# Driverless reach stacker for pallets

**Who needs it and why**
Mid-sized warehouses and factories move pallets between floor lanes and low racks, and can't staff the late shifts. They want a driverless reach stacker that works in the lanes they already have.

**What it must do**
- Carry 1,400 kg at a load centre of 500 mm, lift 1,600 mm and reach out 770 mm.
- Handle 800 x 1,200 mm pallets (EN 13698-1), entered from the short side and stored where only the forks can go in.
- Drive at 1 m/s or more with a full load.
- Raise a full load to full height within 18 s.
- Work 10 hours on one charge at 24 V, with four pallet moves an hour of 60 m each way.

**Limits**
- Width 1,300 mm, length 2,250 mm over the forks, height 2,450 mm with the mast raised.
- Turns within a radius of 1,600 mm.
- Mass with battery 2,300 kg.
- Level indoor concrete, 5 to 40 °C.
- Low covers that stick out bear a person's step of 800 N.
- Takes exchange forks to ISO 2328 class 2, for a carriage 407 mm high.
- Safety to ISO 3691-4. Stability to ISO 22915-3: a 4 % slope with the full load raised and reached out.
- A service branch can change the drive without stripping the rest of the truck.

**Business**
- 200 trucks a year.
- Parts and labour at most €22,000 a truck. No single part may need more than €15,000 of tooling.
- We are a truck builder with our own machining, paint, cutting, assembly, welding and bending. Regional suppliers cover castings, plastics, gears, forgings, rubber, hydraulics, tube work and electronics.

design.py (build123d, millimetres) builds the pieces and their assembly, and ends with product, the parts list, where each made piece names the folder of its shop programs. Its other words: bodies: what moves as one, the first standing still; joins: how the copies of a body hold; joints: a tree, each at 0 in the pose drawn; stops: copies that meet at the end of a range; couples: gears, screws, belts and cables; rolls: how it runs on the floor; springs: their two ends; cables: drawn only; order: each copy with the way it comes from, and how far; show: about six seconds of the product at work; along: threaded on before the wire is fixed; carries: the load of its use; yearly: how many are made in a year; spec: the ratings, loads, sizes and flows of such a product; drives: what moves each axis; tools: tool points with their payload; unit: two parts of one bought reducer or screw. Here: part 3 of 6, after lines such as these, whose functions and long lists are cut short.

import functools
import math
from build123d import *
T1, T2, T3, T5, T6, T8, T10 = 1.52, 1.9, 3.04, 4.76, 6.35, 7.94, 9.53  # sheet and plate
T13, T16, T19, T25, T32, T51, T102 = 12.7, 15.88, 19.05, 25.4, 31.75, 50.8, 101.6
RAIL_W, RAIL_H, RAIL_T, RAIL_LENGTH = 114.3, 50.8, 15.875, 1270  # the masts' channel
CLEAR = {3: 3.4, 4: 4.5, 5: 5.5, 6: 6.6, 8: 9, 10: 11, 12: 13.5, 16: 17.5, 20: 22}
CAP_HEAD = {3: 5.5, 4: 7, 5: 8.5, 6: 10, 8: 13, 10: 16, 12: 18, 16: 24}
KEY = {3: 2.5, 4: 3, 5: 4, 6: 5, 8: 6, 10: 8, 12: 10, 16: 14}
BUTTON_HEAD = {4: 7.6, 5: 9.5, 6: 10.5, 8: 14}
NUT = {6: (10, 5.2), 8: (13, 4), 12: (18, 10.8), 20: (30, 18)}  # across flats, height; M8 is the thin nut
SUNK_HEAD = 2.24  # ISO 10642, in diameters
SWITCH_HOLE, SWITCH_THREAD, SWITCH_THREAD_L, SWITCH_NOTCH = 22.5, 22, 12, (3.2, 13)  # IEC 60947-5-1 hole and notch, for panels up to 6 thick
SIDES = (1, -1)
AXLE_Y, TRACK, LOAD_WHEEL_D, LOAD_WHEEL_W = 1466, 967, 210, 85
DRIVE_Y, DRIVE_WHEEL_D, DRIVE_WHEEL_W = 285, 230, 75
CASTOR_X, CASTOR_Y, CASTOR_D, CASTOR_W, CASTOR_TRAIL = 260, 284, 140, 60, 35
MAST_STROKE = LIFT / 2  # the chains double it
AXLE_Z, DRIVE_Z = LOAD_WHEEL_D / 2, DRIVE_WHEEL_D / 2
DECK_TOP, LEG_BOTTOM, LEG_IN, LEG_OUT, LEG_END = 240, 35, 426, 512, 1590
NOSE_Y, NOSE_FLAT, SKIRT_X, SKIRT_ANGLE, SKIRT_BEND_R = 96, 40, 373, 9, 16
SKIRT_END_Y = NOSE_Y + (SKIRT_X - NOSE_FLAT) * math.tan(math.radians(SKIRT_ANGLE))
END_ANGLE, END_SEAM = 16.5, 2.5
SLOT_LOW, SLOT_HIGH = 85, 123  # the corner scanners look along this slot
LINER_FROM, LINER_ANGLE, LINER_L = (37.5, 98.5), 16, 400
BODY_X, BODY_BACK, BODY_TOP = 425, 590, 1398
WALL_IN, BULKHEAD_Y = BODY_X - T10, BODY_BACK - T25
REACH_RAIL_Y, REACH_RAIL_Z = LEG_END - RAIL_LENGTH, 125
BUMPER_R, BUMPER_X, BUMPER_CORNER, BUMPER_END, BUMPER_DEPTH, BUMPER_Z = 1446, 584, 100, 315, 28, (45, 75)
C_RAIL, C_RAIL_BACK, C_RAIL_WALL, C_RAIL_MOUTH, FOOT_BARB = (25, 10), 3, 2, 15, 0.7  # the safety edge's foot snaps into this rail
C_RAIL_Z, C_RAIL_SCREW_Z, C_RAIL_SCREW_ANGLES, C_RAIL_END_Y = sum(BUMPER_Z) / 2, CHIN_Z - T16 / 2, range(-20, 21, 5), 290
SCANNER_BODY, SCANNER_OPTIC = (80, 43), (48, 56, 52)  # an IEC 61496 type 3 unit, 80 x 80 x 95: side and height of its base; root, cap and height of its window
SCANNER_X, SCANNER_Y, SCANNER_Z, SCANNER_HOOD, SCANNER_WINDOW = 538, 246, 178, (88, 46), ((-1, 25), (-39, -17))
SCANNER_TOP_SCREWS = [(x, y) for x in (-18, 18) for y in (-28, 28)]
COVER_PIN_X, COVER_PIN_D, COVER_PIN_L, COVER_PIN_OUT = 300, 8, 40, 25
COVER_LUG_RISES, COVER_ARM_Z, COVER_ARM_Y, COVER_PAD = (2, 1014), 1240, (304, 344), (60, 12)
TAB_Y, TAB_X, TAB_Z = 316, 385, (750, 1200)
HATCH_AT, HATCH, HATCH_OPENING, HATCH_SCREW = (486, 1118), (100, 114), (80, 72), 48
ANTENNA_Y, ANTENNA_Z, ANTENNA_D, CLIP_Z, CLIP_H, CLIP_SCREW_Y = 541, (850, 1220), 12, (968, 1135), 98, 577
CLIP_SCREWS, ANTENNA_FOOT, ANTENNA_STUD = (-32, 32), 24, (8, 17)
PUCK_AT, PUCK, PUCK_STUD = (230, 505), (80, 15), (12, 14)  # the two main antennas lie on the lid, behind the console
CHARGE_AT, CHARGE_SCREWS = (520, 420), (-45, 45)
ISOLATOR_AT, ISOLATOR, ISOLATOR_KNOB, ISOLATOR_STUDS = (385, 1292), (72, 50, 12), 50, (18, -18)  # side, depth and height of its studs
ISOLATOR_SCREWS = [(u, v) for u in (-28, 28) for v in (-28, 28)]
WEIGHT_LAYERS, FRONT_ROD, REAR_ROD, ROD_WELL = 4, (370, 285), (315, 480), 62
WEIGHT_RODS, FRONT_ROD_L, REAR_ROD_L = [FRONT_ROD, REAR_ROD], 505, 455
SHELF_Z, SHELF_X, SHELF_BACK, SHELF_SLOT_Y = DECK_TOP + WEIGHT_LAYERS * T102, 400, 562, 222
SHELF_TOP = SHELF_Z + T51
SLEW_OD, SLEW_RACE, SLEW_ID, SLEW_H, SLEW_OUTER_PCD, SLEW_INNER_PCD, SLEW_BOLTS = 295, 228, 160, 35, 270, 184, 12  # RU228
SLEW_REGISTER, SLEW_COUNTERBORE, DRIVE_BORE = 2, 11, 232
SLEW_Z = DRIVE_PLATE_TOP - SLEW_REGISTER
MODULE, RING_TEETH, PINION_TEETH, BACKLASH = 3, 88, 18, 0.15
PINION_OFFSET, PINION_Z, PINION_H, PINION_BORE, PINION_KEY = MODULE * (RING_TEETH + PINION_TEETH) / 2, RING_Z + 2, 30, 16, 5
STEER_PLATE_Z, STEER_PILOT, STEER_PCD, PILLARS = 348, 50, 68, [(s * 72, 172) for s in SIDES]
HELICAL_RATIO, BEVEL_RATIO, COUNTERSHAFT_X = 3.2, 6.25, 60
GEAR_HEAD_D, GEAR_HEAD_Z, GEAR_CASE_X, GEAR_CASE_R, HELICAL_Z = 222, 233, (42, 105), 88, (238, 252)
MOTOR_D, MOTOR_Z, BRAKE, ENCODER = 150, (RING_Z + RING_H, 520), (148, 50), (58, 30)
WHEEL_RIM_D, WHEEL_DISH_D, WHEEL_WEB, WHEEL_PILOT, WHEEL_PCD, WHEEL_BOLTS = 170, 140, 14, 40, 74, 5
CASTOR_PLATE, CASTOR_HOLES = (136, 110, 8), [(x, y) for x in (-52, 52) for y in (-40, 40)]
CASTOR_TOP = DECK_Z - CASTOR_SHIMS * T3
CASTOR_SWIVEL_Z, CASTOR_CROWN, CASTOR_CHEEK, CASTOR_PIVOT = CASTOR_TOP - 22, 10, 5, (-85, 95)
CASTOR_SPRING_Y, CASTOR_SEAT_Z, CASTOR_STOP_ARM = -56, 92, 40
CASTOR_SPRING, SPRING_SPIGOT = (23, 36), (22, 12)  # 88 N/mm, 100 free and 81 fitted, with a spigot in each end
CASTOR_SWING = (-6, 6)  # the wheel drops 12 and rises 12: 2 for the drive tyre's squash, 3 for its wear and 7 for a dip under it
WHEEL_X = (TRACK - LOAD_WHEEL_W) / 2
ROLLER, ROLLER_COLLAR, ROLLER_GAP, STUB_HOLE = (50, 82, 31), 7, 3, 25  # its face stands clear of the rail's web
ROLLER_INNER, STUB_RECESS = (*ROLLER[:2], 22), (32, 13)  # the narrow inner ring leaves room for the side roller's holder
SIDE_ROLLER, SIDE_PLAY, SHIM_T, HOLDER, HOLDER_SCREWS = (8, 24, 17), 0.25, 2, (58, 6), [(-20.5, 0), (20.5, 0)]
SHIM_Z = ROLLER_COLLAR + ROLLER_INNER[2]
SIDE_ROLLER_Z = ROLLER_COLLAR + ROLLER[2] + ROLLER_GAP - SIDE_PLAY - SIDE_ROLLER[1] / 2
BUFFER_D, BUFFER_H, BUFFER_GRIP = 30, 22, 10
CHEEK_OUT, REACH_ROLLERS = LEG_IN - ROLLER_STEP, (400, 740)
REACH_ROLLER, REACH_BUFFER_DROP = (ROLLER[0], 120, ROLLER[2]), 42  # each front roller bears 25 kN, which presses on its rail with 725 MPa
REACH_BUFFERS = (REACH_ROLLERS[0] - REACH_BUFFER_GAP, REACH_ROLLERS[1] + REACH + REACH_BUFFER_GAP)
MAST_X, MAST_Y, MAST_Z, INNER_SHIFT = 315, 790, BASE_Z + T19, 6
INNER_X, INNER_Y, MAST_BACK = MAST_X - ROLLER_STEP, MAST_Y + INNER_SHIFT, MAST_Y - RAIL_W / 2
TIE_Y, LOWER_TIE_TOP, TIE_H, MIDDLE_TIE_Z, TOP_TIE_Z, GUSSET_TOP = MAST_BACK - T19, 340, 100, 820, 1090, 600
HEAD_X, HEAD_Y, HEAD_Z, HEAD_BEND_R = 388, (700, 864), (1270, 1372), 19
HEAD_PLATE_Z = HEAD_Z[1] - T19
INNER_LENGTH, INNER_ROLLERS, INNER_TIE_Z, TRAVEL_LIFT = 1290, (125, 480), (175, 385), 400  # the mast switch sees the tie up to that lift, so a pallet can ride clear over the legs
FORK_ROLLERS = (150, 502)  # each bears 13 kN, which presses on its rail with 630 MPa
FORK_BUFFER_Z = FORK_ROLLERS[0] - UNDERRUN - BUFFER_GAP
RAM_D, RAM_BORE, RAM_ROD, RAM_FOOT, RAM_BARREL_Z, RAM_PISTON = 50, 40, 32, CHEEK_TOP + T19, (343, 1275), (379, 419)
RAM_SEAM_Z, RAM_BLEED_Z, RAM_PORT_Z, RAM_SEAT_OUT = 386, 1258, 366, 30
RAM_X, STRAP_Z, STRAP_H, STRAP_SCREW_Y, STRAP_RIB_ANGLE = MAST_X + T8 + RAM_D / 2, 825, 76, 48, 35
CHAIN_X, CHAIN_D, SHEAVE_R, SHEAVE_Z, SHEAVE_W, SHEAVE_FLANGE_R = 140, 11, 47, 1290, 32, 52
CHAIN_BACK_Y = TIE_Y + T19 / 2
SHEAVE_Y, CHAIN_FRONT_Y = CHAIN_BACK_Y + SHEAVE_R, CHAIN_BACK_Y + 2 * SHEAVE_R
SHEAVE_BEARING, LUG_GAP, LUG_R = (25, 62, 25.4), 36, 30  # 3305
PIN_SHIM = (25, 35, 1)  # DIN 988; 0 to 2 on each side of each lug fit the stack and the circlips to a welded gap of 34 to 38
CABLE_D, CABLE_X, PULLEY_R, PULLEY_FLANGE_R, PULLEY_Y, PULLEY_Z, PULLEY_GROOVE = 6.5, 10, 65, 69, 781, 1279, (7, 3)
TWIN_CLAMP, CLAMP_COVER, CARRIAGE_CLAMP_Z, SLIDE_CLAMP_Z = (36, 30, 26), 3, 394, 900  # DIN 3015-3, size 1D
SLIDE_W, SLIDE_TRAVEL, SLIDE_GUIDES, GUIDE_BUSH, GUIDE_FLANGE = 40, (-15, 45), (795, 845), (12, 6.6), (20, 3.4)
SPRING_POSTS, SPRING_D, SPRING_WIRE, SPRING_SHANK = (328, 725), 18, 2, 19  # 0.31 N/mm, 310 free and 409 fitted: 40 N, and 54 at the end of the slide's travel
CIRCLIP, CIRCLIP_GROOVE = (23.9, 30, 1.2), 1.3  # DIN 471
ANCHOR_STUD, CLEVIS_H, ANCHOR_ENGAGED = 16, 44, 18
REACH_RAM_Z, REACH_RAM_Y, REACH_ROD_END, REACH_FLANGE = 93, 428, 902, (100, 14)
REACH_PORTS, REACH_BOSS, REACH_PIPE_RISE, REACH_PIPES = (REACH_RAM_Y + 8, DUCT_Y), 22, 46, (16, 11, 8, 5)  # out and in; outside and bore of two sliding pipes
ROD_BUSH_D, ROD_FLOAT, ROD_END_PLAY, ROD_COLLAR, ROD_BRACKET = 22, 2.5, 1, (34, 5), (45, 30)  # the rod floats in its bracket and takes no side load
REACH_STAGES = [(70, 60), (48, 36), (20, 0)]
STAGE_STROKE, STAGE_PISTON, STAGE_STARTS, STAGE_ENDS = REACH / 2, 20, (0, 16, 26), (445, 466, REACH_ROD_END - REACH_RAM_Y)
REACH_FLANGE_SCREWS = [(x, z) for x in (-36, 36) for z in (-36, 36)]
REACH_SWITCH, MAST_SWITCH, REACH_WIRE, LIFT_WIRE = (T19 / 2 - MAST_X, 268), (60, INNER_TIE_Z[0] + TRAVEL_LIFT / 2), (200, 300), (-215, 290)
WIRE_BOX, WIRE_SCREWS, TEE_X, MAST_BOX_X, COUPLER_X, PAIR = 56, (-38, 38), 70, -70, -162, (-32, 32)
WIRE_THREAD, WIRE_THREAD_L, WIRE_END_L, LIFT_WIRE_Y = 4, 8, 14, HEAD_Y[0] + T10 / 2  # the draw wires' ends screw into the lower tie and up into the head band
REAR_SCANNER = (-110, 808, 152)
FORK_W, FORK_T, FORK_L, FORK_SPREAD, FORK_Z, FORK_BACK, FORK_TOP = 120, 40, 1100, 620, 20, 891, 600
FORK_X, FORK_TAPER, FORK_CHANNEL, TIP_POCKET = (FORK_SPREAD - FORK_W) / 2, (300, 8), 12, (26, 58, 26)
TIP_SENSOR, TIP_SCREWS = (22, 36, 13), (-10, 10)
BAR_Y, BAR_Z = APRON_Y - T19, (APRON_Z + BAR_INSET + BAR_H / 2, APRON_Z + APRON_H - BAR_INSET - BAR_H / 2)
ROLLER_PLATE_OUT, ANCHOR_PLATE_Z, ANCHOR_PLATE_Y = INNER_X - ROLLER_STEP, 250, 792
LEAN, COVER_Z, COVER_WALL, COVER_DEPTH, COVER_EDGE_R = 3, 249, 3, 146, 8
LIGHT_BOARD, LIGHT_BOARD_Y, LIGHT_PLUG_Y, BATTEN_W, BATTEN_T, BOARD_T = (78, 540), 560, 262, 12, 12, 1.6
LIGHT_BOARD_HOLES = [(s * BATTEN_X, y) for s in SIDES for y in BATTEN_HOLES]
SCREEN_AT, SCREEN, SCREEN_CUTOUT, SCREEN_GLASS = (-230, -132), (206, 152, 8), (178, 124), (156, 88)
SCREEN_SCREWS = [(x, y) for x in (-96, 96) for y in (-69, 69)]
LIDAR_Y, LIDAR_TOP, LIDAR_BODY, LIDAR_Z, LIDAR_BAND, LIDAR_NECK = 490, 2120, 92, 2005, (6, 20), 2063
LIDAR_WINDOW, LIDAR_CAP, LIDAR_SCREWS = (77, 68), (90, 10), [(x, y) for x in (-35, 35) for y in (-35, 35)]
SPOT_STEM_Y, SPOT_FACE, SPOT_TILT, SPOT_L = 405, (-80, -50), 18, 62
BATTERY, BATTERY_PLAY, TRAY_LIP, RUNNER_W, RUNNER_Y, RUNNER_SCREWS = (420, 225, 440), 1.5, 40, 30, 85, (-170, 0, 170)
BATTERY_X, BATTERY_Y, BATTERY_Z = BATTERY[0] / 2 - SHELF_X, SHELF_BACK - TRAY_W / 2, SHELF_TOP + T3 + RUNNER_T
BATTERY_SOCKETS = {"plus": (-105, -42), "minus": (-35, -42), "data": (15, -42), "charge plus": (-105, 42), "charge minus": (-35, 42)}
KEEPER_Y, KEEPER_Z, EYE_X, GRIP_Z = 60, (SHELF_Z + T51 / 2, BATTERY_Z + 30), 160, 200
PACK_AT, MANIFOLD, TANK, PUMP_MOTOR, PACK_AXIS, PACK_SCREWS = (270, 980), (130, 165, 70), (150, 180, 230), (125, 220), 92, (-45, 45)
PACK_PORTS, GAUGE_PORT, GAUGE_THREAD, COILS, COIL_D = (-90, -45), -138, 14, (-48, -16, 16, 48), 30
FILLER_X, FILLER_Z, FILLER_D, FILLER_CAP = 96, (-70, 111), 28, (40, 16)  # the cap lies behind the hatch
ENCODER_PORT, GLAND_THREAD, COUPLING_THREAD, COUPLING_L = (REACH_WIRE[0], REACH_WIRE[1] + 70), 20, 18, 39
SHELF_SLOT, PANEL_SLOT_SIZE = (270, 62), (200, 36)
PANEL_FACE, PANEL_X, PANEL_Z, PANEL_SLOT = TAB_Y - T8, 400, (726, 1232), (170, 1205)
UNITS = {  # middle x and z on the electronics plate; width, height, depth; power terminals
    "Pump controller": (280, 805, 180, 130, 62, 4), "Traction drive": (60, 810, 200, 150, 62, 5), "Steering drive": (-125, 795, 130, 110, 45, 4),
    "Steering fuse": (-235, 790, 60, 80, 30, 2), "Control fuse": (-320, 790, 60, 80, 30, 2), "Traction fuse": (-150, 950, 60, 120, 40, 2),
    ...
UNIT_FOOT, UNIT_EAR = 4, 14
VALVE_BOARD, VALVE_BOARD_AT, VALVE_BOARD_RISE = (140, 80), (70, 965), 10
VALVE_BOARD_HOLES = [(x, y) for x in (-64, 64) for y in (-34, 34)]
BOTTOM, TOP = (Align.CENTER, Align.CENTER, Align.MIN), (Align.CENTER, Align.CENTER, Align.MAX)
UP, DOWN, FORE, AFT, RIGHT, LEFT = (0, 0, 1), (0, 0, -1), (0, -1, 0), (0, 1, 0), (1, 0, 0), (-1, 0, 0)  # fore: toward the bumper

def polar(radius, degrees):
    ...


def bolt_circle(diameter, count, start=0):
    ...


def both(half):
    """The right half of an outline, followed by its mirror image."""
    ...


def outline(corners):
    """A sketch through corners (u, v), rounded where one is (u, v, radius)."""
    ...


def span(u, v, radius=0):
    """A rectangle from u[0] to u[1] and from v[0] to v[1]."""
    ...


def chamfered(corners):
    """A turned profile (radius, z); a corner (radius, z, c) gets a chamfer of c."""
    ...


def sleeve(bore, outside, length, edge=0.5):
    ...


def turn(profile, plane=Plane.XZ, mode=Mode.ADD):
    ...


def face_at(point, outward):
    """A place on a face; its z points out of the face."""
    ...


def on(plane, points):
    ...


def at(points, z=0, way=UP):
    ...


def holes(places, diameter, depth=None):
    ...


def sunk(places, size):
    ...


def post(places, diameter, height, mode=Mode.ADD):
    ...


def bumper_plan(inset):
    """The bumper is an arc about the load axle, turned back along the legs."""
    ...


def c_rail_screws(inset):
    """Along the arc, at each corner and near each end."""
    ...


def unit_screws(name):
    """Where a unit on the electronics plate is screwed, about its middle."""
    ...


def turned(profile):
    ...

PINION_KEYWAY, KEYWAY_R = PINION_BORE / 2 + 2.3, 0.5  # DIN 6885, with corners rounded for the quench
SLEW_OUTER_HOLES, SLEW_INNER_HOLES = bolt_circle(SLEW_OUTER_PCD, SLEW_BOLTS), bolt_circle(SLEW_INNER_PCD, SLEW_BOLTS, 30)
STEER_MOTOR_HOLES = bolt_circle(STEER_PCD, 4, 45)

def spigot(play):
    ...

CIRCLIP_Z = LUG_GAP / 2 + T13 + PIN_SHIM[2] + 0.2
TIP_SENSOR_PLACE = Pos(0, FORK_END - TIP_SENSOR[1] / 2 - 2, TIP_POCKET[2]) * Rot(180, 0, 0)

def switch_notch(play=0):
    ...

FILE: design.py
# ================================================================ electronics plate and boards
def make_electronics_plate():
    with BuildPart() as plate:
        with BuildSketch(Plane.XZ):
            add(span((-PANEL_X, PANEL_X), PANEL_Z, 10))
            with Locations(*[(s * PANEL_SLOT[0], PANEL_SLOT[1]) for s in SIDES]):
                SlotOverall(*PANEL_SLOT_SIZE, mode=Mode.SUBTRACT)
        extrude(amount=-T8)
        holes(on(Plane.XZ, [(s * TAB_X, z) for s in SIDES for z in TAB_Z]), CLEAR[8])
        holes(on(Plane.XZ, [(UNITS[name][0] + x, UNITS[name][1] + z) for name in UNITS for x, z in unit_screws(name)]), 5)
        holes(on(Plane.XZ, [(VALVE_BOARD_AT[0] + x, VALVE_BOARD_AT[1] + z) for x, z in VALVE_BOARD_HOLES]), 3)
    return plate.part


def bare_board(size, mounting):
    with BuildPart() as board:
        with BuildSketch():
            RectangleRounded(*size, 2)
        extrude(amount=BOARD_T)
        holes(on(Plane.XY, mounting), 3.2)
    return board.part


def make_light_board():
    return bare_board(LIGHT_BOARD, LIGHT_BOARD_HOLES)


def make_valve_board():
    return bare_board(VALVE_BOARD, VALVE_BOARD_HOLES)


# ================================================================ standard parts
def hex_socket(top, across, depth):
    with BuildSketch(Plane.XY.offset(top)) as socket:
        RegularPolygon(across / 2, 6, major_radius=False)
    extrude(socket.sketch, -depth, mode=Mode.SUBTRACT)


@functools.cache
def cap_screw(size, length):
    with BuildPart() as screw:
        Cylinder(CAP_HEAD[size] / 2, size, align=BOTTOM)
        Cylinder(size / 2, length, align=TOP)
        hex_socket(size, KEY[size], 0.55 * size)
    return screw.part


@functools.cache
def button_screw(size, length):
    rim, high = BUTTON_HEAD[size] / 2, 0.55 * size
    with BuildPart() as screw:
        turn([(0, -length), (size / 2, -length), (size / 2, 0), (rim, 0), (rim, 0.15 * high), (0.8 * rim, 0.6 * high), (0.45 * rim, high), (0, high)])
        hex_socket(high, 0.6 * size, 0.6 * high)
    return screw.part


@functools.cache
def sunk_screw(size, length):
    with BuildPart() as screw:
        turn([(0, -length), (size / 2, -length), (size / 2, (1 - SUNK_HEAD) * size / 2), (SUNK_HEAD * size / 2, 0), (0, 0)])
        hex_socket(0, 0.6 * size, 0.4 * size)
    return screw.part


@functools.cache
def rod(size, length):
    with BuildPart() as piece:
        Cylinder(size / 2, length, align=TOP)
    return piece.part


@functools.cache
def nut(size, outer=None):
    across, height = outer or NUT[size]
    with BuildPart() as piece:
        with BuildSketch():
            RegularPolygon(across / 2, 6, major_radius=False)
            Circle(size / 2, mode=Mode.SUBTRACT)
        extrude(amount=height)
    return piece.part


@functools.cache
def ring(bore, outside, width, edge=0):
    with BuildPart() as piece:
        Cylinder(outside / 2, width, align=BOTTOM)
        if edge:
            fillet(piece.edges().filter_by(GeomType.CIRCLE), edge)
        Hole(bore / 2)
    return piece.part


@functools.cache
def race(bearing, outer):
    """One ring of a sealed bearing (bore, outside, width), with the seals on the outer one."""
    bore, outside, width = bearing
    land, rim = bore / 2 + 0.14 * (outside - bore), outside / 2 - 0.12 * (outside - bore)
    if not outer:
        return turned(sleeve(bore, 2 * land, width))
    return turned(chamfered([(land + 0.1, 1), (rim, 1), (rim, 0), (outside / 2, 0, 1), (outside / 2, width, 1), (rim, width), (rim, width - 1), (land + 0.1, width - 1)]))


def make_side_roller_holder():
    axle, outside, width = SIDE_ROLLER
    centre = face_at((0, 0, SIDE_ROLLER_Z - SHIM_Z - SHIM_T), AFT)
    with BuildPart() as holder:
        stepped([(STUB_RECESS[0] / 2 - 0.1, -9, 0), (HOLDER[0] / 2, 0, HOLDER[1])])
        with Locations(centre):
            Cylinder(outside / 2 + 0.3, width + 0.4, mode=Mode.SUBTRACT)
            Cylinder(axle / 2, width + 2)
        sunk(at(HOLDER_SCREWS, HOLDER[1]), 4)
    return holder.part


def make_roller_shim():
    with BuildPart() as shim:
        add(ring(STUB_RECESS[0] + 0.2, HOLDER[0], SHIM_T))
        holes(at(HOLDER_SCREWS), CLEAR[4])
    return shim.part


def make_circlip():
    bore, outside, thickness = CIRCLIP
    with BuildPart() as clip:
        with BuildSketch():
            Circle(outside / 2)
            with Locations((bore / 2 + 2.2, 3.4), (bore / 2 + 2.2, -3.4)):
                Circle(2.4)
                Circle(1, mode=Mode.SUBTRACT)
            Circle(bore / 2, mode=Mode.SUBTRACT)
            add(span((0, outside), (-0.8, 0.8)), mode=Mode.SUBTRACT)
        extrude(amount=thickness)
    return clip.part


def make_cover_pad():
    with BuildPart() as pad:
        Box(*COVER_PAD, COVER_Z - DECK_TOP, align=(Align.CENTER, Align.MIN, Align.MIN))
    return pad.part


def make_guard_nut():
    with BuildPart() as piece:
        add(nut(5, (8, 4.7)))
        turn([(2.5, 4.7), (3.75, 4.7), (3.2, 6.2), (2.5, 6.2)])  # the collar round the nylon insert
    return piece.part


def make_cover_pin():
    with BuildPart() as pin:
        Cylinder(COVER_PIN_D / 2, COVER_PIN_L, align=BOTTOM)
    return pin.part


def make_buffer():
    return turned(chamfered([(CLEAR[10] / 2, 0), (BUFFER_D / 2, 0), (BUFFER_D / 2, BUFFER_H, 2), (9, BUFFER_H), (9, BUFFER_GRIP), (CLEAR[10] / 2, BUFFER_GRIP)]))


def grommet(hole, wall):
    return turned([(hole / 2 - 2, -wall), (hole / 2 + 0.03, -wall), (hole / 2 + 0.03, 0), (hole / 2 + 3, 0), (hole / 2 + 3, 2), (hole / 2 - 2, 2)])


def edging(length, width, wall):
    """A rubber lining for a cable slot, with a lip on one face."""
    with BuildPart() as strip:
        for spread, amount in ((0.06, -wall), (6, 2)):
            with BuildSketch():
                SlotOverall(length + spread, width + spread)
                SlotOverall(length - 4, width - 4, mode=Mode.SUBTRACT)
            extrude(amount=amount)
    return strip.part


def make_cable_gland():
    with BuildPart() as gland:
        add(nut(9.2, (24, 14)))
        turn([(4.6, -10), (GLAND_THREAD / 2, -10), (GLAND_THREAD / 2, 0), (11.5, 0), (11.5, 17), (7, 22), (4.6, 22)])
    return gland.part


def make_hose_coupling():
    with BuildPart() as coupling:
        turn([(4.5, -12), (COUPLING_THREAD / 2, -12), (COUPLING_THREAD / 2, 0), (11, 0), (11, COUPLING_L), (4.5, COUPLING_L)])
        add(Pos(0, 0, COUPLING_L - 12) * nut(9, (24, 12)))
    return coupling.part


def make_pressure_sensor():
    with BuildPart() as sensor:
        stepped([(GAUGE_THREAD / 2, -12, 0), (9.5, 0, 42), (6, 42, 54)])
        add(nut(9, (22, 10)))
    return sensor.part


def make_wire_end():
    with BuildPart() as end:
        stepped([(WIRE_THREAD / 2, -WIRE_THREAD_L, 0), (2.5, 0, WIRE_END_L)])
        add(nut(WIRE_THREAD, (7, 5)))
    return end.part


def make_board_standoff():
    with BuildPart() as standoff:
        with BuildSketch():
            RegularPolygon(2.75, 6, major_radius=False)
        extrude(amount=VALVE_BOARD_RISE)
        Cylinder(1.5, 6, align=TOP)
        holes([Pos(0, 0, VALVE_BOARD_RISE)], 3, 7)
    return standoff.part


# ================================================================ bought drive unit; its origin is on the floor, on the steering axis
PINION_R = COUNTERSHAFT_X / (1 + HELICAL_RATIO)
BEVEL_PINION_R, BRAKE_TOP = 12, MOTOR_Z[1] + BRAKE[1]
BEVEL_R = BEVEL_PINION_R * BEVEL_RATIO
ROTOR_Z = (MOTOR_Z[0] + 40, MOTOR_Z[1] - 40)


def rotor_profile(play=0):
    """Pinion, shaft, magnets and brake disc."""
    disc = MOTOR_Z[1] + 6
    steps = [(PINION_R - 0.1, *HELICAL_Z), (10, HELICAL_Z[1], ROTOR_Z[0]), (42, *ROTOR_Z), (10, ROTOR_Z[1], disc), (50, disc, disc + 6), (5, disc + 6, BRAKE_TOP + 20)]
    return [(r + play, low - play, high + play) for r, low, high in steps]


def countershaft_profile(play=0):
    """Helical wheel, shaft and bevel pinion."""
    steps = [(COUNTERSHAFT_X - PINION_R - 0.1, *HELICAL_Z), (10, DRIVE_Z + BEVEL_R, HELICAL_Z[0]), (BEVEL_PINION_R - 0.1, DRIVE_Z + BEVEL_R - 22, DRIVE_Z + BEVEL_R)]
    return [(r + play, low - play, high + play) for r, low, high in steps]


def output_profile(play=0):
    """Pilot, flange, shaft and bevel wheel."""
    crown = COUNTERSHAFT_X + BEVEL_PINION_R
    steps = [(WHEEL_PILOT / 2 - 0.02, -WHEEL_WEB / 2 + 2, WHEEL_WEB / 2), (50, WHEEL_WEB / 2, 24), (22.5, 24, GEAR_CASE_X[1] - 6), (BEVEL_R, crown, crown + 14)]
    return [(r + play, low - play, high + play) for r, low, high in steps]


def stepped(steps, place=Pos(), mode=Mode.ADD):
    for radius, low, high in steps:
        post([place * Pos(0, 0, low)], 2 * radius, high - low, mode)


OUTPUT_PLACE = Pos(0, 0, DRIVE_Z) * Rot(0, 90, 0)


def make_gear_case():
    with BuildPart() as case:
        stepped([(GEAR_HEAD_D / 2, GEAR_HEAD_Z, SLEW_Z), (SLEW_ID / 2 - 0.02, SLEW_Z, MOTOR_Z[0])])
        stepped([(GEAR_CASE_R, *GEAR_CASE_X), (45, 27, GEAR_CASE_X[0])], OUTPUT_PLACE)
        extrude(Plane.YZ.offset(GEAR_CASE_X[0]) * outline(both([(70, DRIVE_Z), (48, GEAR_HEAD_Z)])), GEAR_CASE_X[1] - GEAR_CASE_X[0] - 8)
        stepped(rotor_profile(0.3), mode=Mode.SUBTRACT)
        stepped(countershaft_profile(0.3), Pos(COUNTERSHAFT_X, 0), Mode.SUBTRACT)
        stepped(output_profile(0.3), OUTPUT_PLACE, Mode.SUBTRACT)
        holes(on(Plane.XY.offset(SLEW_Z), SLEW_INNER_HOLES), 10, 16.5)
    return case.part


def make_traction_stator():
    with BuildPart() as stator:
        stepped([(MOTOR_D / 2, *MOTOR_Z)])
        with BuildSketch(Plane.XY.offset(MOTOR_Z[0] + 25)):
            with PolarLocations(MOTOR_D / 2, 18):
                Rectangle(12, 10)
        extrude(amount=MOTOR_Z[1] - MOTOR_Z[0] - 50, mode=Mode.SUBTRACT)
        stepped(rotor_profile(0.3), mode=Mode.SUBTRACT)
    return stator.part


def make_traction_brake():
    with BuildPart() as brake:
        stepped([(BRAKE[0] / 2, MOTOR_Z[1], BRAKE_TOP)])
        chamfer(brake.edges().sort_by(Axis.Z)[-1], 3)
        stepped([(5, 0, 36), (9, 36, 52)], Pos(BRAKE[0] / 2 - 18, 0, BRAKE_TOP))  # the hand release, which lets a dead truck be pushed
        stepped(rotor_profile(0.3), mode=Mode.SUBTRACT)
    return brake.part


def make_traction_encoder():
    with BuildPart() as encoder:
        stepped([(ENCODER[0] / 2, BRAKE_TOP, BRAKE_TOP + ENCODER[1])])
        stepped(rotor_profile(0.3), mode=Mode.SUBTRACT)
    return encoder.part


def make_traction_rotor():
    with BuildPart() as rotor:
        stepped(rotor_profile())
    return rotor.part


def make_countershaft():
    with BuildPart() as shaft:
        stepped(countershaft_profile())
    return shaft.part


def make_output_shaft():
    with BuildPart() as shaft:
        stepped(output_profile())
        holes(on(Plane.XY.offset(WHEEL_WEB / 2), bolt_circle(WHEEL_PCD, WHEEL_BOLTS)), 10, 18)
    return shaft.part


def make_slewing_outer():
    with BuildPart() as outer:
        turn(sleeve(SLEW_RACE + 0.1, SLEW_OD, SLEW_H))
        with Locations(*on(Plane.XY.offset(SLEW_H), SLEW_OUTER_HOLES)):
            CounterBoreHole(CLEAR[10] / 2, 8.75, SLEW_COUNTERBORE)
    return outer.part


def make_slewing_inner():
    with BuildPart() as inner:
        turn(sleeve(SLEW_ID, SLEW_RACE - 0.1, SLEW_H))
        holes(on(Plane.XY, SLEW_INNER_HOLES), CLEAR[10])
    return inner.part


STEER_FACE = STEER_PLATE_Z + T13
STEER_MOTOR_H, STEER_SHOULDER = 215, PINION_Z + PINION_H - STEER_FACE


def make_steering_motor():
    with BuildPart() as motor:
        stepped([(STEER_PILOT / 2, -4, 0), (40, 0, 90), (27, 185, STEER_MOTOR_H)])
        with BuildSketch(Plane.XY.offset(90)):
            RectangleRounded(62, 62, 8)
        extrude(amount=95)
        holes([Pos()], 20.2, 30)
        holes(on(Plane.XY, STEER_MOTOR_HOLES), 6, 14)
    return motor.part


def make_steering_shaft():
    end = STEER_SHOULDER - PINION_H + 0.5
    with BuildPart() as shaft:
        stepped([(10, STEER_SHOULDER, 29.8), (PINION_BORE / 2 - 0.01, end, STEER_SHOULDER)])
        extrude(Plane.XY.offset(end + 3) * span((0, PINION_KEYWAY - 0.4), (0.02 - PINION_KEY / 2, PINION_KEY / 2 - 0.02)), PINION_H - 7)
        holes([Pos(0, 0, end)], 6, 18)
    return shaft.part


def make_castor_plate():
    with BuildPart() as plate:
        with BuildSketch():
            RectangleRounded(*CASTOR_PLATE[:2], 10)
        extrude(amount=-CASTOR_PLATE[2])
        stepped([(44, CASTOR_SWIVEL_Z - CASTOR_TOP, -CASTOR_PLATE[2])])
        holes(on(Plane.XY, CASTOR_HOLES), CLEAR[10])
    return plate.part


CASTOR_GAP, CASTOR_CROWN_Z = CASTOR_W / 2 + 2, CASTOR_SWIVEL_Z - 0.2 - CASTOR_CROWN


def make_castor_fork():
    (y, z), inside = CASTOR_PIVOT, CASTOR_GAP + CASTOR_CHEEK + 0.5
    top = CASTOR_CROWN_Z + CASTOR_CROWN
    with BuildPart() as fork:
        with BuildSketch(Plane.YZ):
            add(outline([(y - 13, z - 18, 12), (y + CASTOR_STOP_ARM + 18, z - 18, 12), (44, CASTOR_CROWN_Z), (44, top), (y - 13, top, 6)]))
            ends = [Vector(y, z) + polar(CASTOR_STOP_ARM, angle) for angle in CASTOR_SWING]  # the slot that ends the arm's swing
            with Locations(Pos((ends[0] + ends[1]) / 2)):
                SlotCenterToCenter((ends[1] - ends[0]).length, 10.1, rotation=90 + sum(CASTOR_SWING) / 2, mode=Mode.SUBTRACT)
        extrude(amount=inside + CASTOR_CHEEK, both=True)
        extrude(Plane.XZ * span((-inside, inside), (0, CASTOR_CROWN_Z)), 120, both=True, mode=Mode.SUBTRACT)
        post([face_at((-inside, y, z), RIGHT)], 14, 2 * inside)
        post([face_at((0, CASTOR_SPRING_Y, CASTOR_CROWN_Z), DOWN)], *SPRING_SPIGOT)
    return fork.part


def make_castor_arm():
    (y, z), outside = CASTOR_PIVOT, CASTOR_GAP + CASTOR_CHEEK
    with BuildPart() as arm:
        corners = [(y - 12, z - 13, 10), (CASTOR_TRAIL + 18, CASTOR_D / 2 - 22, 14), (CASTOR_TRAIL + 18, CASTOR_D / 2 + 18, 14),
                   (y + CASTOR_STOP_ARM, z + 16), (y - 12, z + 13, 10)]
        extrude(Plane.YZ * outline(corners), outside, both=True)
        extrude(Plane.XZ * span((-CASTOR_GAP, CASTOR_GAP), (0, CASTOR_CROWN_Z)), 120, both=True, mode=Mode.SUBTRACT)
        seat = span((-CASTOR_GAP, CASTOR_GAP), (CASTOR_SPRING_Y - 19, CASTOR_SPRING_Y + 18))
        extrude(Plane.XY.offset(CASTOR_SEAT_Z) * seat, -12)
        post([face_at((0, CASTOR_SPRING_Y, CASTOR_SEAT_Z), UP)], *SPRING_SPIGOT)
        post([face_at((-outside, CASTOR_TRAIL, CASTOR_D / 2), RIGHT)], 20, 2 * outside)
        post([face_at((s * outside, y + CASTOR_STOP_ARM, z), (s, 0, 0)) for s in SIDES], 10, CASTOR_CHEEK)
        holes([face_at((0, y, z), RIGHT)], 14.2)
    return arm.part


# ================================================================ bought hydraulics
def make_lift_barrel():
    gland = RAM_PISTON[1] + MAST_STROKE
    with BuildPart() as barrel:
        extrude(Plane.XY.offset(RAM_FOOT) * spigot(0), -16)
        stepped([(18, RAM_FOOT, RAM_BARREL_Z[0]), (RAM_D / 2, *RAM_BARREL_Z), (RAM_D / 2 + 1.5, RAM_BARREL_Z[1] - 30, RAM_BARREL_Z[1])])
        stepped([(RAM_BORE / 2, RAM_PISTON[0] - 0.2, gland), (RAM_ROD / 2 + 0.05, gland, RAM_BARREL_Z[1])], mode=Mode.SUBTRACT)
        post([face_at((0, -15, RAM_PORT_Z), FORE)], 20, 24)  # hose-burst valve, G1/4
        post([face_at((0, -20, RAM_BLEED_Z), FORE)], 14, 12)  # bleed screw
        turn([(RAM_D / 2 - 1, RAM_SEAM_Z), (RAM_D / 2 + 1, RAM_SEAM_Z - 2), (RAM_D / 2 + 1, RAM_SEAM_Z + 2)], mode=Mode.SUBTRACT)  # the base cap's seam
        stepped([(RAM_BORE / 2, RAM_PISTON[0], gland)], mode=Mode.SUBTRACT)
        stepped([(10, RAM_PISTON[0] - 1, RAM_PISTON[0])])
    return barrel.part


def make_lift_rod():
    with BuildPart() as piston_rod:
        stepped([(RAM_BORE / 2 - 0.05, *RAM_PISTON), (RAM_ROD / 2, RAM_PISTON[1], HEAD_PLATE_Z)])
        holes([Pos(0, 0, HEAD_PLATE_Z)], 12, 28)
    return piston_rod.part


def oil_way(diameter, *corners):
    """Drillings from corner to corner."""
    points = [Vector(corner) for corner in corners]
    for k, (a, b) in enumerate(zip(points, points[1:])):
        post([face_at(a, b - a)], diameter - k % 2, (b - a).length + 2, Mode.SUBTRACT)


def pipe_boss(z, inner):
    extrude(Plane.XY.offset(z[0]) * span((inner, REACH_PIPE_RISE + REACH_BOSS / 2), (-REACH_BOSS / 2, REACH_BOSS / 2), 2), z[1] - z[0])


def reach_stage(k):
    """Barrel (0), sleeve (1) and rod (2) of the telescopic cylinder, along z from the barrel's closed end; x points to its pipes."""
    (outside, bore), start, end, pipe = REACH_STAGES[k], STAGE_STARTS[k], STAGE_ENDS[k], REACH_PIPE_RISE
    with BuildPart() as stage:
        stepped([(outside / 2, start, end)])
        if k:
            stepped([(REACH_STAGES[k - 1][1] / 2 - 0.2, start, start + STAGE_PISTON)])
        if bore:
            floor = STAGE_STARTS[k + 1]
            gland = floor + STAGE_PISTON + STAGE_STROKE
            stepped([(bore / 2, floor, gland), (REACH_STAGES[k + 1][0] / 2 + 0.2, gland, end)], mode=Mode.SUBTRACT)
        if k == 0:
            with BuildSketch(Plane.XY.offset(BODY_BACK - REACH_RAM_Y)):
                RectangleRounded(REACH_FLANGE[0], REACH_FLANGE[0], 10)
                Circle(bore / 2, mode=Mode.SUBTRACT)
                with Locations(*REACH_FLANGE_SCREWS):
                    Circle(CLEAR[10] / 2, mode=Mode.SUBTRACT)
            extrude(amount=REACH_FLANGE[1])
            out_port, in_port = (y - REACH_RAM_Y for y in REACH_PORTS)
            for z in (REACH_BOSS / 2, in_port, end - REACH_BOSS / 2):
                pipe_boss((z - REACH_BOSS / 2, z + REACH_BOSS / 2), outside / 2 - 3)
            stepped([(REACH_PIPES[0] / 2, REACH_BOSS, end)], Pos(pipe, 0))
            stepped([(REACH_PIPES[1] / 2, REACH_BOSS, gland), (REACH_PIPES[2] / 2 + 0.2, gland, end)], Pos(pipe, 0), Mode.SUBTRACT)
            oil_way(7, (pipe, REACH_BOSS / 2, out_port), (pipe, 0, out_port), (0, 0, out_port), (0, 0, floor))
            oil_way(7, (pipe, REACH_BOSS / 2, in_port), (pipe, 0, in_port))
        elif k == 1:
            # Its head carries the inner pipe, which brings the oil that draws the rod in. A way through its piston joins the barrel's annulus to its own bore.
            head, wall, annulus = (STAGE_ENDS[0] + 3, end), (outside + bore) / 4, (outside + REACH_STAGES[0][1]) / 4
            pipe_boss(head, wall)
            stepped([(REACH_PIPES[2] / 2, floor + 10, head[0])], Pos(pipe, 0))
            oil_way(REACH_PIPES[3], (pipe, 0, floor + 10), (pipe, 0, end - 9), (wall, 0, end - 9))
            oil_way(4, (wall, 0, end - 9), (wall, 0, gland - 3), (bore / 2, 0, gland - 3))
            oil_way(4, (annulus, 0, start + STAGE_PISTON), (annulus, 0, start + 5), (0, 0, start + 5), (0, 0, floor))
        else:
            stepped([(ROD_COLLAR[0] / 2, end - ROD_COLLAR[1], end)])
            holes([Pos(0, 0, end)], 12, 26)
    return stage.part


PACK_SIDE_PORTS = [face_at((-MANIFOLD[0] / 2, y, 0), LEFT) for y in (*PACK_PORTS, GAUGE_PORT)]  # reach out, reach in, lift pressure


def make_manifold():
    width, depth, height = MANIFOLD
    with BuildPart() as block:
        extrude(span((-width / 2, width / 2), (-depth, 0), 3), height / 2, both=True)
        holes([face_at((x, 0, 0), AFT) for x in PACK_SCREWS], 10, 20)
        holes([face_at((0, 0, 0), AFT), *PACK_SIDE_PORTS[:2]], COUPLING_THREAD, 14)  # the lift port and the reach ports, ISO 9974
        holes(PACK_SIDE_PORTS[2:], GAUGE_THREAD, 14)
    return block.part


def make_valve_coils():
    with BuildPart() as coils:
        post([face_at((x, -MANIFOLD[1], 0), FORE) for x in COILS], COIL_D, 46)
        extrude(span((COILS[0], COILS[-1]), (-MANIFOLD[1] - 6, -MANIFOLD[1])), 8, both=True)
    return coils.part


def make_oil_tank():
    width, depth, height = TANK
    with BuildPart() as tank:
        with BuildSketch(Plane.XY.offset(-MANIFOLD[2] / 2)):
            with Locations((0, -PACK_AXIS - 8)):
                RectangleRounded(width, depth, 30)
        extrude(amount=-height)
        fillet(tank.edges().group_by(Axis.Z)[0], 15)
        y = HATCH_AT[0] - BULKHEAD_Y  # the filler pipe rises to the hatch, and its breather cap carries the dipstick
        neck = face_at((FILLER_X, y, FILLER_Z[1]), (1, 0, 1))
        post([face_at((width / 2 - 10, y, FILLER_Z[0]), RIGHT)], FILLER_D - 2, FILLER_X - width / 2 + 10)
        post([Pos(FILLER_X, y, FILLER_Z[0] - FILLER_D / 2)], FILLER_D, FILLER_Z[1] - FILLER_Z[0] + FILLER_D / 2 + 4)
        stepped([(FILLER_D / 2 - 1, -4, 20), (FILLER_CAP[0] / 2, 20, 20 + FILLER_CAP[1])], neck)
    return tank.part


def make_pump_motor():
    with BuildPart() as motor:
        foot = MANIFOLD[2] / 2
        stepped([(PUMP_MOTOR[0] / 2, foot, foot + PUMP_MOTOR[1]), (PUMP_MOTOR[0] / 2 + 3, foot + PUMP_MOTOR[1] - 55, foot + PUMP_MOTOR[1] - 10)], Pos(0, -PACK_AXIS))
        post([Pos(x, -PACK_AXIS, foot + PUMP_MOTOR[1]) for x in (-20, 20)], 14, 12)
    return motor.part


def eared_block(width, height, depth, screws, foot=UNIT_FOOT):
    """A housing on a base with two screw ears."""
    with BuildPart() as block:
        with BuildSketch():
            RectangleRounded(2 * max(screws) + UNIT_EAR, min(height, 30), 4)
            with Locations(*[(x, 0) for x in screws]):
                Circle(CLEAR[5] / 2, mode=Mode.SUBTRACT)
        extrude(amount=foot)
        with BuildSketch():
            RectangleRounded(width, height, 5)
        extrude(amount=depth)
        chamfer(block.edges().group_by(Axis.Z)[-1], 2)
    return block.part


def chain_bolt(low, high):
    """A clevis for the leaf chain on a stud that is threaded from low to high."""
    with BuildPart() as bolt:
        stepped([(6, low, high)])
        extrude(Plane.XY.offset(high) * span((-CHAIN_D - 2, CHAIN_D + 2), (-8, 8), 2), CLEVIS_H)
        post([face_at((-CHAIN_D - 4, 0, high + CLEVIS_H - 9), RIGHT)], 6, 2 * CHAIN_D + 8)
    return bolt.part


def make_twin_clamp():
    """Both halves and the cover plate of a clamp for two cables."""
    width, length, height = TWIN_CLAMP
    with BuildPart() as clamp:
        with BuildSketch():
            RectangleRounded(width, length, 2)
        extrude(amount=height + CLAMP_COVER)
        holes([face_at((s * CABLE_X, 0, height / 2), FORE) for s in SIDES], CABLE_D)
        holes([Pos()], CLEAR[6])
    return clamp.part


def make_tensioner_spring():
    """Along z between its posts, with an eye round each."""
    length, eye = SPRING_POSTS[1] - SPRING_POSTS[0], (SPRING_D - SPRING_WIRE) / 2
    slack = eye - (SPRING_WIRE + GUIDE_BUSH[0]) / 2
    with BuildPart() as spring:
        stepped([(SPRING_D / 2, SPRING_SHANK, length - SPRING_SHANK)])
        stepped([(SPRING_D / 2 - SPRING_WIRE, SPRING_SHANK + SPRING_WIRE, length - SPRING_SHANK - SPRING_WIRE)], mode=Mode.SUBTRACT)
        for z, way in ((slack, UP), (length - slack, DOWN)):
            with Locations(face_at((0, 0, z), FORE)):
                Torus(eye, SPRING_WIRE / 2)
            post([face_at(Vector(0, 0, z) + Vector(way) * eye, way)], SPRING_WIRE - 0.2, SPRING_SHANK - eye)
    return spring.part


# ================================================================ bought electrics and sensors
BATTERY_HOLES = [face_at((-BATTERY[0] / 2, s * KEEPER_Y, KEEPER_Z[1] - BATTERY_Z), LEFT) for s in SIDES]


def make_battery():
    width, depth, height = BATTERY
    with BuildPart() as battery:
        with BuildSketch():
            RectangleRounded(width, depth, 8)
        extrude(amount=height)
        with BuildSketch(Plane.XZ.offset(depth / 2)):
            with Locations((0, height / 2)):
                with GridLocations(80, 0, 5, 1):
                    SlotOverall(height - 100, 24, rotation=90)
        extrude(amount=-3, mode=Mode.SUBTRACT)
        post(at(BATTERY_SOCKETS.values(), height), 26, 16)
        with BuildSketch(Plane.YZ.offset(-width / 2)):  # the sunk handle that it is drawn out by
            with Locations((0, GRIP_Z)):
                RectangleRounded(130, 80, 12)
        extrude(amount=42, mode=Mode.SUBTRACT)
        post([face_at((9 - width / 2, -66, GRIP_Z), AFT)], 14, 132)
        for s in SIDES:  # lifting eyes
            with BuildSketch(Plane.YZ.offset(s * EYE_X)):
                with Locations((0, height + 14)):
                    Circle(21)
                    Circle(12, mode=Mode.SUBTRACT)
            extrude(amount=4, both=True)
        holes(BATTERY_HOLES, 8, 16)
    return battery.part


def make_isolator():
    side, depth, studs = ISOLATOR
    with BuildPart() as switch:
        with BuildSketch():
            RectangleRounded(side, side, 6)
        extrude(amount=-depth)
        post(at([(0, y) for y in ISOLATOR_STUDS], -depth, DOWN), 16, studs)
        post([Pos()], ISOLATOR_KNOB, T10 + 4)
        extrude(Plane.XY.offset(T10 + 4) * span((-22, 22), (-5, 5), 3), 16)
        holes([face_at((12, 0, T10 + 12), FORE)], 7)  # for a padlock
        holes(at(ISOLATOR_SCREWS), 5, 10)
    return switch.part


def terminals(name):
    """Power terminals along the top of a unit's face, or at the top and bottom of a narrow one."""
    width, height, _, count = UNITS[name][2:]
    step = (width - 2 * UNIT_EAR) / max(count, 1)
    return [(0, s * (height / 2 - 25)) for s in SIDES] if width < 100 and count else [((k - (count - 1) / 2) * step, height / 2 - 25) for k in range(count)]


def bay_unit(name):
    width, height, depth, count = UNITS[name][2:]
    with BuildPart() as unit:
        with BuildSketch():
            RectangleRounded(width, height, 5)
            with Locations(*unit_screws(name)):
                Circle(CLEAR[5] / 2, mode=Mode.SUBTRACT)
        extrude(amount=UNIT_FOOT)
        with BuildSketch():
            RectangleRounded(width - 2 * UNIT_EAR, height - 4, 6)
        extrude(amount=depth - 8)
        chamfer(unit.edges().group_by(Axis.Z)[-1], 3)
        face = Plane.XY.offset(depth - 8)
        if count:
            post(on(face, terminals(name)), 16, 8)
        if width >= 100 or not count:
            extrude(face * span((UNIT_EAR + 8 - width / 2, width / 2 - UNIT_EAR - 8), (12 - height / 2, 32 - height / 2), 3), 8)  # keyed signal sockets
    return unit.part

def bumper_band(outer, inner, height, mode=Mode.ADD):
    """A band round the bumper between two insets, centred on its rail."""
    with BuildSketch(Plane.XY.offset(C_RAIL_Z)) as band:
        add(bumper_plan(outer))
        add(bumper_plan(inner), mode=Mode.SUBTRACT)
    extrude(band.sketch, height / 2, both=True, mode=mode)


C_RAIL_FRONT = BUMPER_DEPTH - C_RAIL[1]


def make_bumper_rail():
    with BuildPart() as rail:
        bumper_band(C_RAIL_FRONT, BUMPER_DEPTH, C_RAIL[0])
        bumper_band(C_RAIL_FRONT + C_RAIL_WALL, BUMPER_DEPTH - C_RAIL_BACK, C_RAIL[0] - 2 * C_RAIL_WALL, Mode.SUBTRACT)
        bumper_band(C_RAIL_FRONT - 1, C_RAIL_FRONT + C_RAIL_WALL + 1, C_RAIL_MOUTH, Mode.SUBTRACT)
        holes(c_rail_screws(BUMPER_DEPTH - C_RAIL_BACK), CLEAR[5], 2 * C_RAIL_BACK)
    return rail.part


def make_bumper():
    """Its skirts lie over and under the rail, and its foot behind the rail's lips."""
    lips = C_RAIL_FRONT + C_RAIL_WALL
    with BuildPart() as strip:
        extrude(Plane.XY.offset(BUMPER_Z[0]) * bumper_plan(0), BUMPER_Z[1] - BUMPER_Z[0])
        fillet([e for e in strip.edges().filter_by(Plane.XY) if e.center().Y < BUMPER_END - 1], 13)
        extrude(bumper_plan(BUMPER_DEPTH - 0.1), BUMPER_Z[1], mode=Mode.SUBTRACT)
        bumper_band(C_RAIL_FRONT, BUMPER_DEPTH, C_RAIL[0] + 0.2, Mode.SUBTRACT)
        bumper_band(C_RAIL_FRONT - 1, lips + 0.1, C_RAIL_MOUTH - 0.2)
        bumper_band(lips + 0.1, lips + 2, C_RAIL_MOUTH + 2 * FOOT_BARB)
    return strip.part


def make_scanner():
    (side, height), (root, tip, window) = SCANNER_BODY, SCANNER_OPTIC
    with BuildPart() as scanner:
        with BuildSketch():
            RectangleRounded(side, side, 6)
        extrude(amount=height)
        chamfer(scanner.edges().group_by(Axis.Z)[0], 2)
        turn(chamfered([(0, height), (root / 2, height), (tip / 2, height + window, 3), (0, height + window)]))
        holes(on(Plane.XY, SCANNER_TOP_SCREWS), 5, 10)
    return scanner.part


def make_lidar_base():
    with BuildPart() as base:
        with BuildSketch():
            RectangleRounded(LIDAR_BODY, LIDAR_BODY, 8)
        extrude(amount=LIDAR_NECK - LIDAR_Z)
        chamfer(base.edges().group_by(Axis.Z)[-1], 3)
        add(Pos(0, 0, LIDAR_BAND[0]) * make_lidar_band(), mode=Mode.SUBTRACT)
        holes(on(Plane.XY, LIDAR_SCREWS), 5, 10)
    return base.part


def make_lidar_band():
    with BuildPart() as band:
        with BuildSketch():
            RectangleRounded(LIDAR_BODY + 2, LIDAR_BODY + 2, 9)
            RectangleRounded(LIDAR_BODY - 4, LIDAR_BODY - 4, 6, mode=Mode.SUBTRACT)
        extrude(amount=LIDAR_BAND[1] - LIDAR_BAND[0])
    return band.part


def make_lidar_window():
    height = LIDAR_TOP - LIDAR_CAP[1] - LIDAR_NECK
    return turned([(0, 0), (LIDAR_WINDOW[0] / 2, 0), (LIDAR_WINDOW[1] / 2, height), (0, height)])


def make_lidar_cap():
    radius, height = LIDAR_CAP[0] / 2, LIDAR_CAP[1]
    with BuildPart() as cap:
        with BuildSketch(Plane.XZ):
            with BuildLine():
                Polyline((0, height), (0, 0), (radius, 0), (radius, 3))
                Spline((radius, 3), (radius - 14, height - 2), (0, height), tangents=((-1, 1), (-1, 0)))
            make_face()
        revolve()
    return cap.part


SPOT = Plane((0, *SPOT_FACE), x_dir=(1, 0, 0), z_dir=(0, -math.cos(math.radians(SPOT_TILT)), -math.sin(math.radians(SPOT_TILT))))
SPOT_LENSES = [(-18, 0), (18, 0)]


def make_spotlight():
    with BuildPart() as lamp:
        for depth, half_width, half_height in ((0, 47, 30), (-22, 43, 30), (-SPOT_L, 34, 27)):
            with BuildSketch(SPOT.offset(depth)):
                Ellipse(half_width, half_height)
        loft()
        with BuildSketch(SPOT):
            Ellipse(41, 24)
        extrude(amount=-5, mode=Mode.SUBTRACT)
        with BuildSketch(SPOT.offset(-14)):  # cooling ribs
            with GridLocations(12, 58, 3, 2):
                Rectangle(5, 8)
        extrude(amount=-SPOT_L, mode=Mode.SUBTRACT)
        extrude(Plane.YZ * outline([(8, 0), (-9, 0), (-9, -10), (-26, -22), (-26, -42), (8, -30)]), 11, both=True)
        holes([Pos()], 6, 14)
    return lamp.part


def make_spot_lens():
    with BuildPart() as lens:
        Cylinder(15, 5, align=BOTTOM)
        fillet(lens.edges().sort_by(Axis.Z)[-1], 4.5)
    return lens.part


def make_screen():
    with BuildPart() as screen:
        with BuildSketch():
            RectangleRounded(*SCREEN[:2], 4)
        extrude(amount=SCREEN[2])
        chamfer(screen.edges().group_by(Axis.Z)[-1], 1.5)
        with BuildSketch():
            RectangleRounded(SCREEN_CUTOUT[0] - 1, SCREEN_CUTOUT[1] - 1, 7)
        extrude(amount=-32)
        with BuildSketch(Plane.XY.offset(SCREEN[2])):
            with Locations((0, 6)):
                Rectangle(*SCREEN_GLASS)
            with Locations((0, 22 - SCREEN[1] / 2)):
                Rectangle(SCREEN[0] - 8, 3)
            with Locations((SCREEN[0] / 2 - 13, 6)):
                with GridLocations(0, 16, 1, 3):
                    Circle(2)
        extrude(amount=-1.5, mode=Mode.SUBTRACT)
        holes(on(Plane.XY, SCREEN_SCREWS), 3, 6)
    return screen.part


def make_screen_glass():
    with BuildPart() as glass:
        Box(*SCREEN_GLASS, 1, align=BOTTOM)
    return glass.part


SWITCH_DEPTH, COLLAR_T = 40, 2


def panel_part(head):
    """A 22 mm panel fitting; head is its profile above the panel."""
    return turned(chamfered([(0, -SWITCH_DEPTH), (10, -SWITCH_DEPTH, 1), (10, -SWITCH_THREAD_L), (SWITCH_THREAD / 2, -SWITCH_THREAD_L), (SWITCH_THREAD / 2, 0), *head]))


def make_stop_button():
    return panel_part([(15, 0), (15, 12), (12, 12), (12, 17), (20, 19), (20, 29, 2), (12, 32), (0, 33)])


def make_push_button():
    return panel_part([(15, 0), (15, 11, 2), (11.5, 11), (11.5, 9), (10.5, 9), (10.5, 14, 1), (0, 14)])


def make_key_switch():
    with BuildPart() as switch:
        add(panel_part([(15, 0), (15, 11, 2), (9, 11), (9, 16, 1), (0, 16)]))
        extrude(Plane.XZ * outline(both([(4, 15), (4, 22), (11, 26, 3), (11, 42, 6)])), 1.2, both=True)
        holes([face_at((0, 0, 36), FORE)], 5, 2)
        extrude(switch_notch(0.2), -2)
    return switch.part


def make_side_lamp():
    with BuildPart() as lamp:
        add(panel_part([(26, 0), (26, 42), (0, 42)]))
        fillet(lamp.edges().filter_by(GeomType.CIRCLE).sort_by(Axis.Z)[-1], 14)
    return lamp.part


ANTENNA_SOCKET = face_at((-(ANTENNA_D + 1) / 2, 0, ANTENNA_FOOT / 2), LEFT)


def make_antenna():
    with BuildPart() as antenna:
        Cylinder(ANTENNA_D / 2, ANTENNA_Z[1] - ANTENNA_Z[0], align=BOTTOM)
        fillet(antenna.edges().sort_by(Axis.Z)[-1], 4)
        Box(ANTENNA_D + 1, ANTENNA_D + 1, ANTENNA_FOOT, align=BOTTOM)
        post([ANTENNA_SOCKET], *ANTENNA_STUD)
    return antenna.part


def make_lid_antenna():
    with BuildPart() as puck:
        Cylinder(PUCK[0] / 2, PUCK[1], align=BOTTOM)
        fillet(puck.edges().sort_by(Axis.Z)[-1], 10)
        Cylinder(PUCK_STUD[0] / 2, PUCK_STUD[1], align=TOP)
    return puck.part


PROXIMITY_L, SENSOR_NUT = 60, (17, 4)


def make_proximity_switch():
    with BuildPart() as switch:
        stepped([(6, 0, PROXIMITY_L - 10), (4.5, PROXIMITY_L - 10, PROXIMITY_L)])
    return switch.part


def make_tip_sensor():
    with BuildPart() as sensor:
        with BuildSketch():
            RectangleRounded(*TIP_SENSOR[:2], 2)
        extrude(amount=TIP_SENSOR[2])
        with Locations(*on(Plane.XY.offset(TIP_SENSOR[2]), [(0, y) for y in TIP_SCREWS])):
            CounterBoreHole(CLEAR[4] / 2, 4, 4)
    return sensor.part


def make_charging_block():
    with BuildPart() as block:
        with BuildSketch():
            RectangleRounded(90, 112, 8)
        extrude(amount=20)
        with Locations(*on(Plane.XY.offset(20), [(0, z) for z in CHARGE_SCREWS])):
            CounterBoreHole(CLEAR[6] / 2, 6, 8)
        with Locations((0, -18, 20), (0, 18, 20)):  # the two copper contacts
            Box(74, 24, 4, align=BOTTOM)
        chamfer(block.edges().filter_by(Axis.Y).group_by(Axis.Z)[-1], 3)
    return block.part


# ================================================================ places; of a pair, the first copy is on the right (+x)
def pair(x, y=0, z=0, left=(0, 0, 0)):
    return [Pos(x, y, z), Pos(-x, y, z) * Rot(*left)]


def outward(x, y, z, way=1):
    """A pair of places whose z points away from the middle, or with way = -1 toward it."""
    return [Pos(s * x, y, z) * Rot(0, 90 * s * way, 0) for s in SIDES]


def each(places, *steps):
    return [place * step for place in places for step in steps]


def fore(x, y, z):
    return Pos(x, y, z) * Rot(90, 0, 0)


def aft(x, y, z):
    return Pos(x, y, z) * Rot(-90, 0, 0)


OVER, ROUND = (0, 180, 0), (0, 0, 180)
DRIVE = Pos(0, DRIVE_Y)
DRIVE_WHEEL = DRIVE * OUTPUT_PLACE
STEER_MOTOR = DRIVE * Pos(0, PINION_OFFSET, STEER_FACE)
PINION_PHASE = Rot(0, 0, -90 + 180 / PINION_TEETH)
PINION_PLACE = DRIVE * Pos(0, PINION_OFFSET, PINION_Z) * PINION_PHASE
CASTORS = pair(CASTOR_X, CASTOR_Y)
CASTOR_SPRINGS = each(CASTORS, Pos(0, CASTOR_SPRING_Y, CASTOR_SEAT_Z))
CASTOR_WHEELS = each(CASTORS, Pos(-CASTOR_W / 2, CASTOR_TRAIL, CASTOR_D / 2) * Rot(0, 90, 0))
LOAD_WHEELS = outward(WHEEL_X, AXLE_Y, AXLE_Z)
LEG_ENDS = [Pos(s * SKIRT_X, SKIRT_END_Y) * Rot(0, 0, 90 - s * (90 - END_ANGLE)) * Pos(0, s * T10 / 2) for s in SIDES]
LINERS = [Pos(s * LINER_FROM[0], LINER_FROM[1], SLOT_LOW) * Rot(0, 0, 90 - s * (90 - LINER_ANGLE)) for s in SIDES]
SCANNER_HOODS = pair(SCANNER_X, SCANNER_Y, SCANNER_Z)
SCANNERS = [*each(SCANNER_HOODS, Pos(0, 0, -T3) * Rot(180, 0, 0)), Pos(*REAR_SCANNER) * Rot(180, 0, 0)]
WEIGHTS = [p for k in range(WEIGHT_LAYERS) for p in pair(0, 0, DECK_TOP + (k + 0.5) * T102, OVER)]
ROD_SEATS = [*pair(*FRONT_ROD, SHELF_TOP), *pair(*REAR_ROD, SHELF_Z)]
TRAY, BATTERY_PLACE, ISOLATOR_PLACE = Pos(BATTERY_X, BATTERY_Y, SHELF_TOP), Pos(BATTERY_X, BATTERY_Y, BATTERY_Z), outward(WALL_IN, *ISOLATOR_AT)[1]
RODS = [(s * x, y) for s in SIDES for x, y in WEIGHT_RODS]
STUBS = [*[p * Rot(0, 0, 90) for y in REACH_ROLLERS for p in outward(CHEEK_OUT, y, REACH_RAIL_Z)], *[p for z in INNER_ROLLERS for p in outward(INNER_X, MAST_Y, z)],
         *[p for z in FORK_ROLLERS for p in outward(ROLLER_PLATE_OUT, INNER_Y, z)]]  # x runs along the rail
ROLLERS, HOLDERS, SIDE_ROLLERS = (each(STUBS, step) for step in (Pos(0, 0, ROLLER_COLLAR), Pos(0, 0, SHIM_Z + SHIM_T), aft(0, 0, SIDE_ROLLER_Z)))
BUFFERS = [*[p for y in REACH_BUFFERS for p in outward(LEG_IN - RAIL_T, y, REACH_RAIL_Z - REACH_BUFFER_DROP, -1)],
           *outward(INNER_X - RAIL_T, INNER_Y, FORK_BUFFER_Z, -1)]
SHEAVE_STATIONS = [*pair(-CHAIN_X, SHEAVE_Y, SHEAVE_Z), Pos(0, PULLEY_Y, PULLEY_Z)]  # the third is the cables'
SHEAVES, LUGS = each(SHEAVE_STATIONS, Rot(0, 90, 0)), each(SHEAVE_STATIONS, *pair((LUG_GAP + T13) / 2))
PIN_SHIMS = each(SHEAVES, *[Rot(0, 90 - 90 * s, 0) * Pos(0, 0, z) for z in (LUG_GAP / 2 - PIN_SHIM[2] - 0.1, LUG_GAP / 2 + T13 + 0.1) for s in SIDES])
CIRCLIPS = each(SHEAVES, *[Rot(0, 90 - 90 * s, 0) * Pos(0, 0, CIRCLIP_Z + 0.05) for s in SIDES])
SLIDE_FACE = TIE_Y - T6
GUIDES = [*[fore(0, TIE_Y, z) for z in (*SLIDE_GUIDES, SPRING_POSTS[0])], fore(0, SLIDE_FACE, SPRING_POSTS[1])]  # two guide the slide, and two hold its spring
SPRING_ENDS = [(guide * Pos(0, 0, GUIDE_BUSH[1] / 2)).position for guide in GUIDES[2:]]
TENSIONER_SPRING = Plane(SPRING_ENDS[0], x_dir=RIGHT, z_dir=SPRING_ENDS[1] - SPRING_ENDS[0]).location
TWIN_CLAMPS = [fore(0, SLIDE_FACE, SLIDE_CLAMP_Z), fore(0, BAR_Y, CARRIAGE_CLAMP_Z)]
ANCHORS, ADJUSTERS = pair(CHAIN_X, CHAIN_BACK_Y, TOP_TIE_Z + TIE_H / 2), pair(CHAIN_X, CHAIN_FRONT_Y, ANCHOR_PLATE_Z + T19)
STRAPS = pair(MAST_X, MAST_Y, STRAP_Z, ROUND)
REACH_RAM = aft(0, REACH_RAM_Y, REACH_RAM_Z) * Rot(0, 0, -90)
FORKS = pair(FORK_X, FORK_BACK, FORK_Z)
TIP_SENSORS = each(FORKS, TIP_SENSOR_PLACE)
PACK = Pos(PACK_AT[0], BULKHEAD_Y, PACK_AT[1])
BAY = {name: fore(x, PANEL_FACE, z) for name, (x, z, *_) in UNITS.items()}
VALVE_PLACE = fore(VALVE_BOARD_AT[0], PANEL_FACE, VALVE_BOARD_AT[1])
WIRE_ENCODERS = [aft(REACH_WIRE[0], BODY_BACK, REACH_WIRE[1]), fore(LIFT_WIRE[0], TIE_Y, LIFT_WIRE[1])]
WIRE_ENDS = [fore(REACH_WIRE[0], TIE_Y, REACH_WIRE[1]), face_at((LIFT_WIRE[0], LIFT_WIRE_Y, HEAD_Z[0]), DOWN)]
TEE, MAST_BOX, COUPLER = (fore(x, TIE_Y, MIDDLE_TIE_Z) for x in (TEE_X, MAST_BOX_X, COUPLER_X))
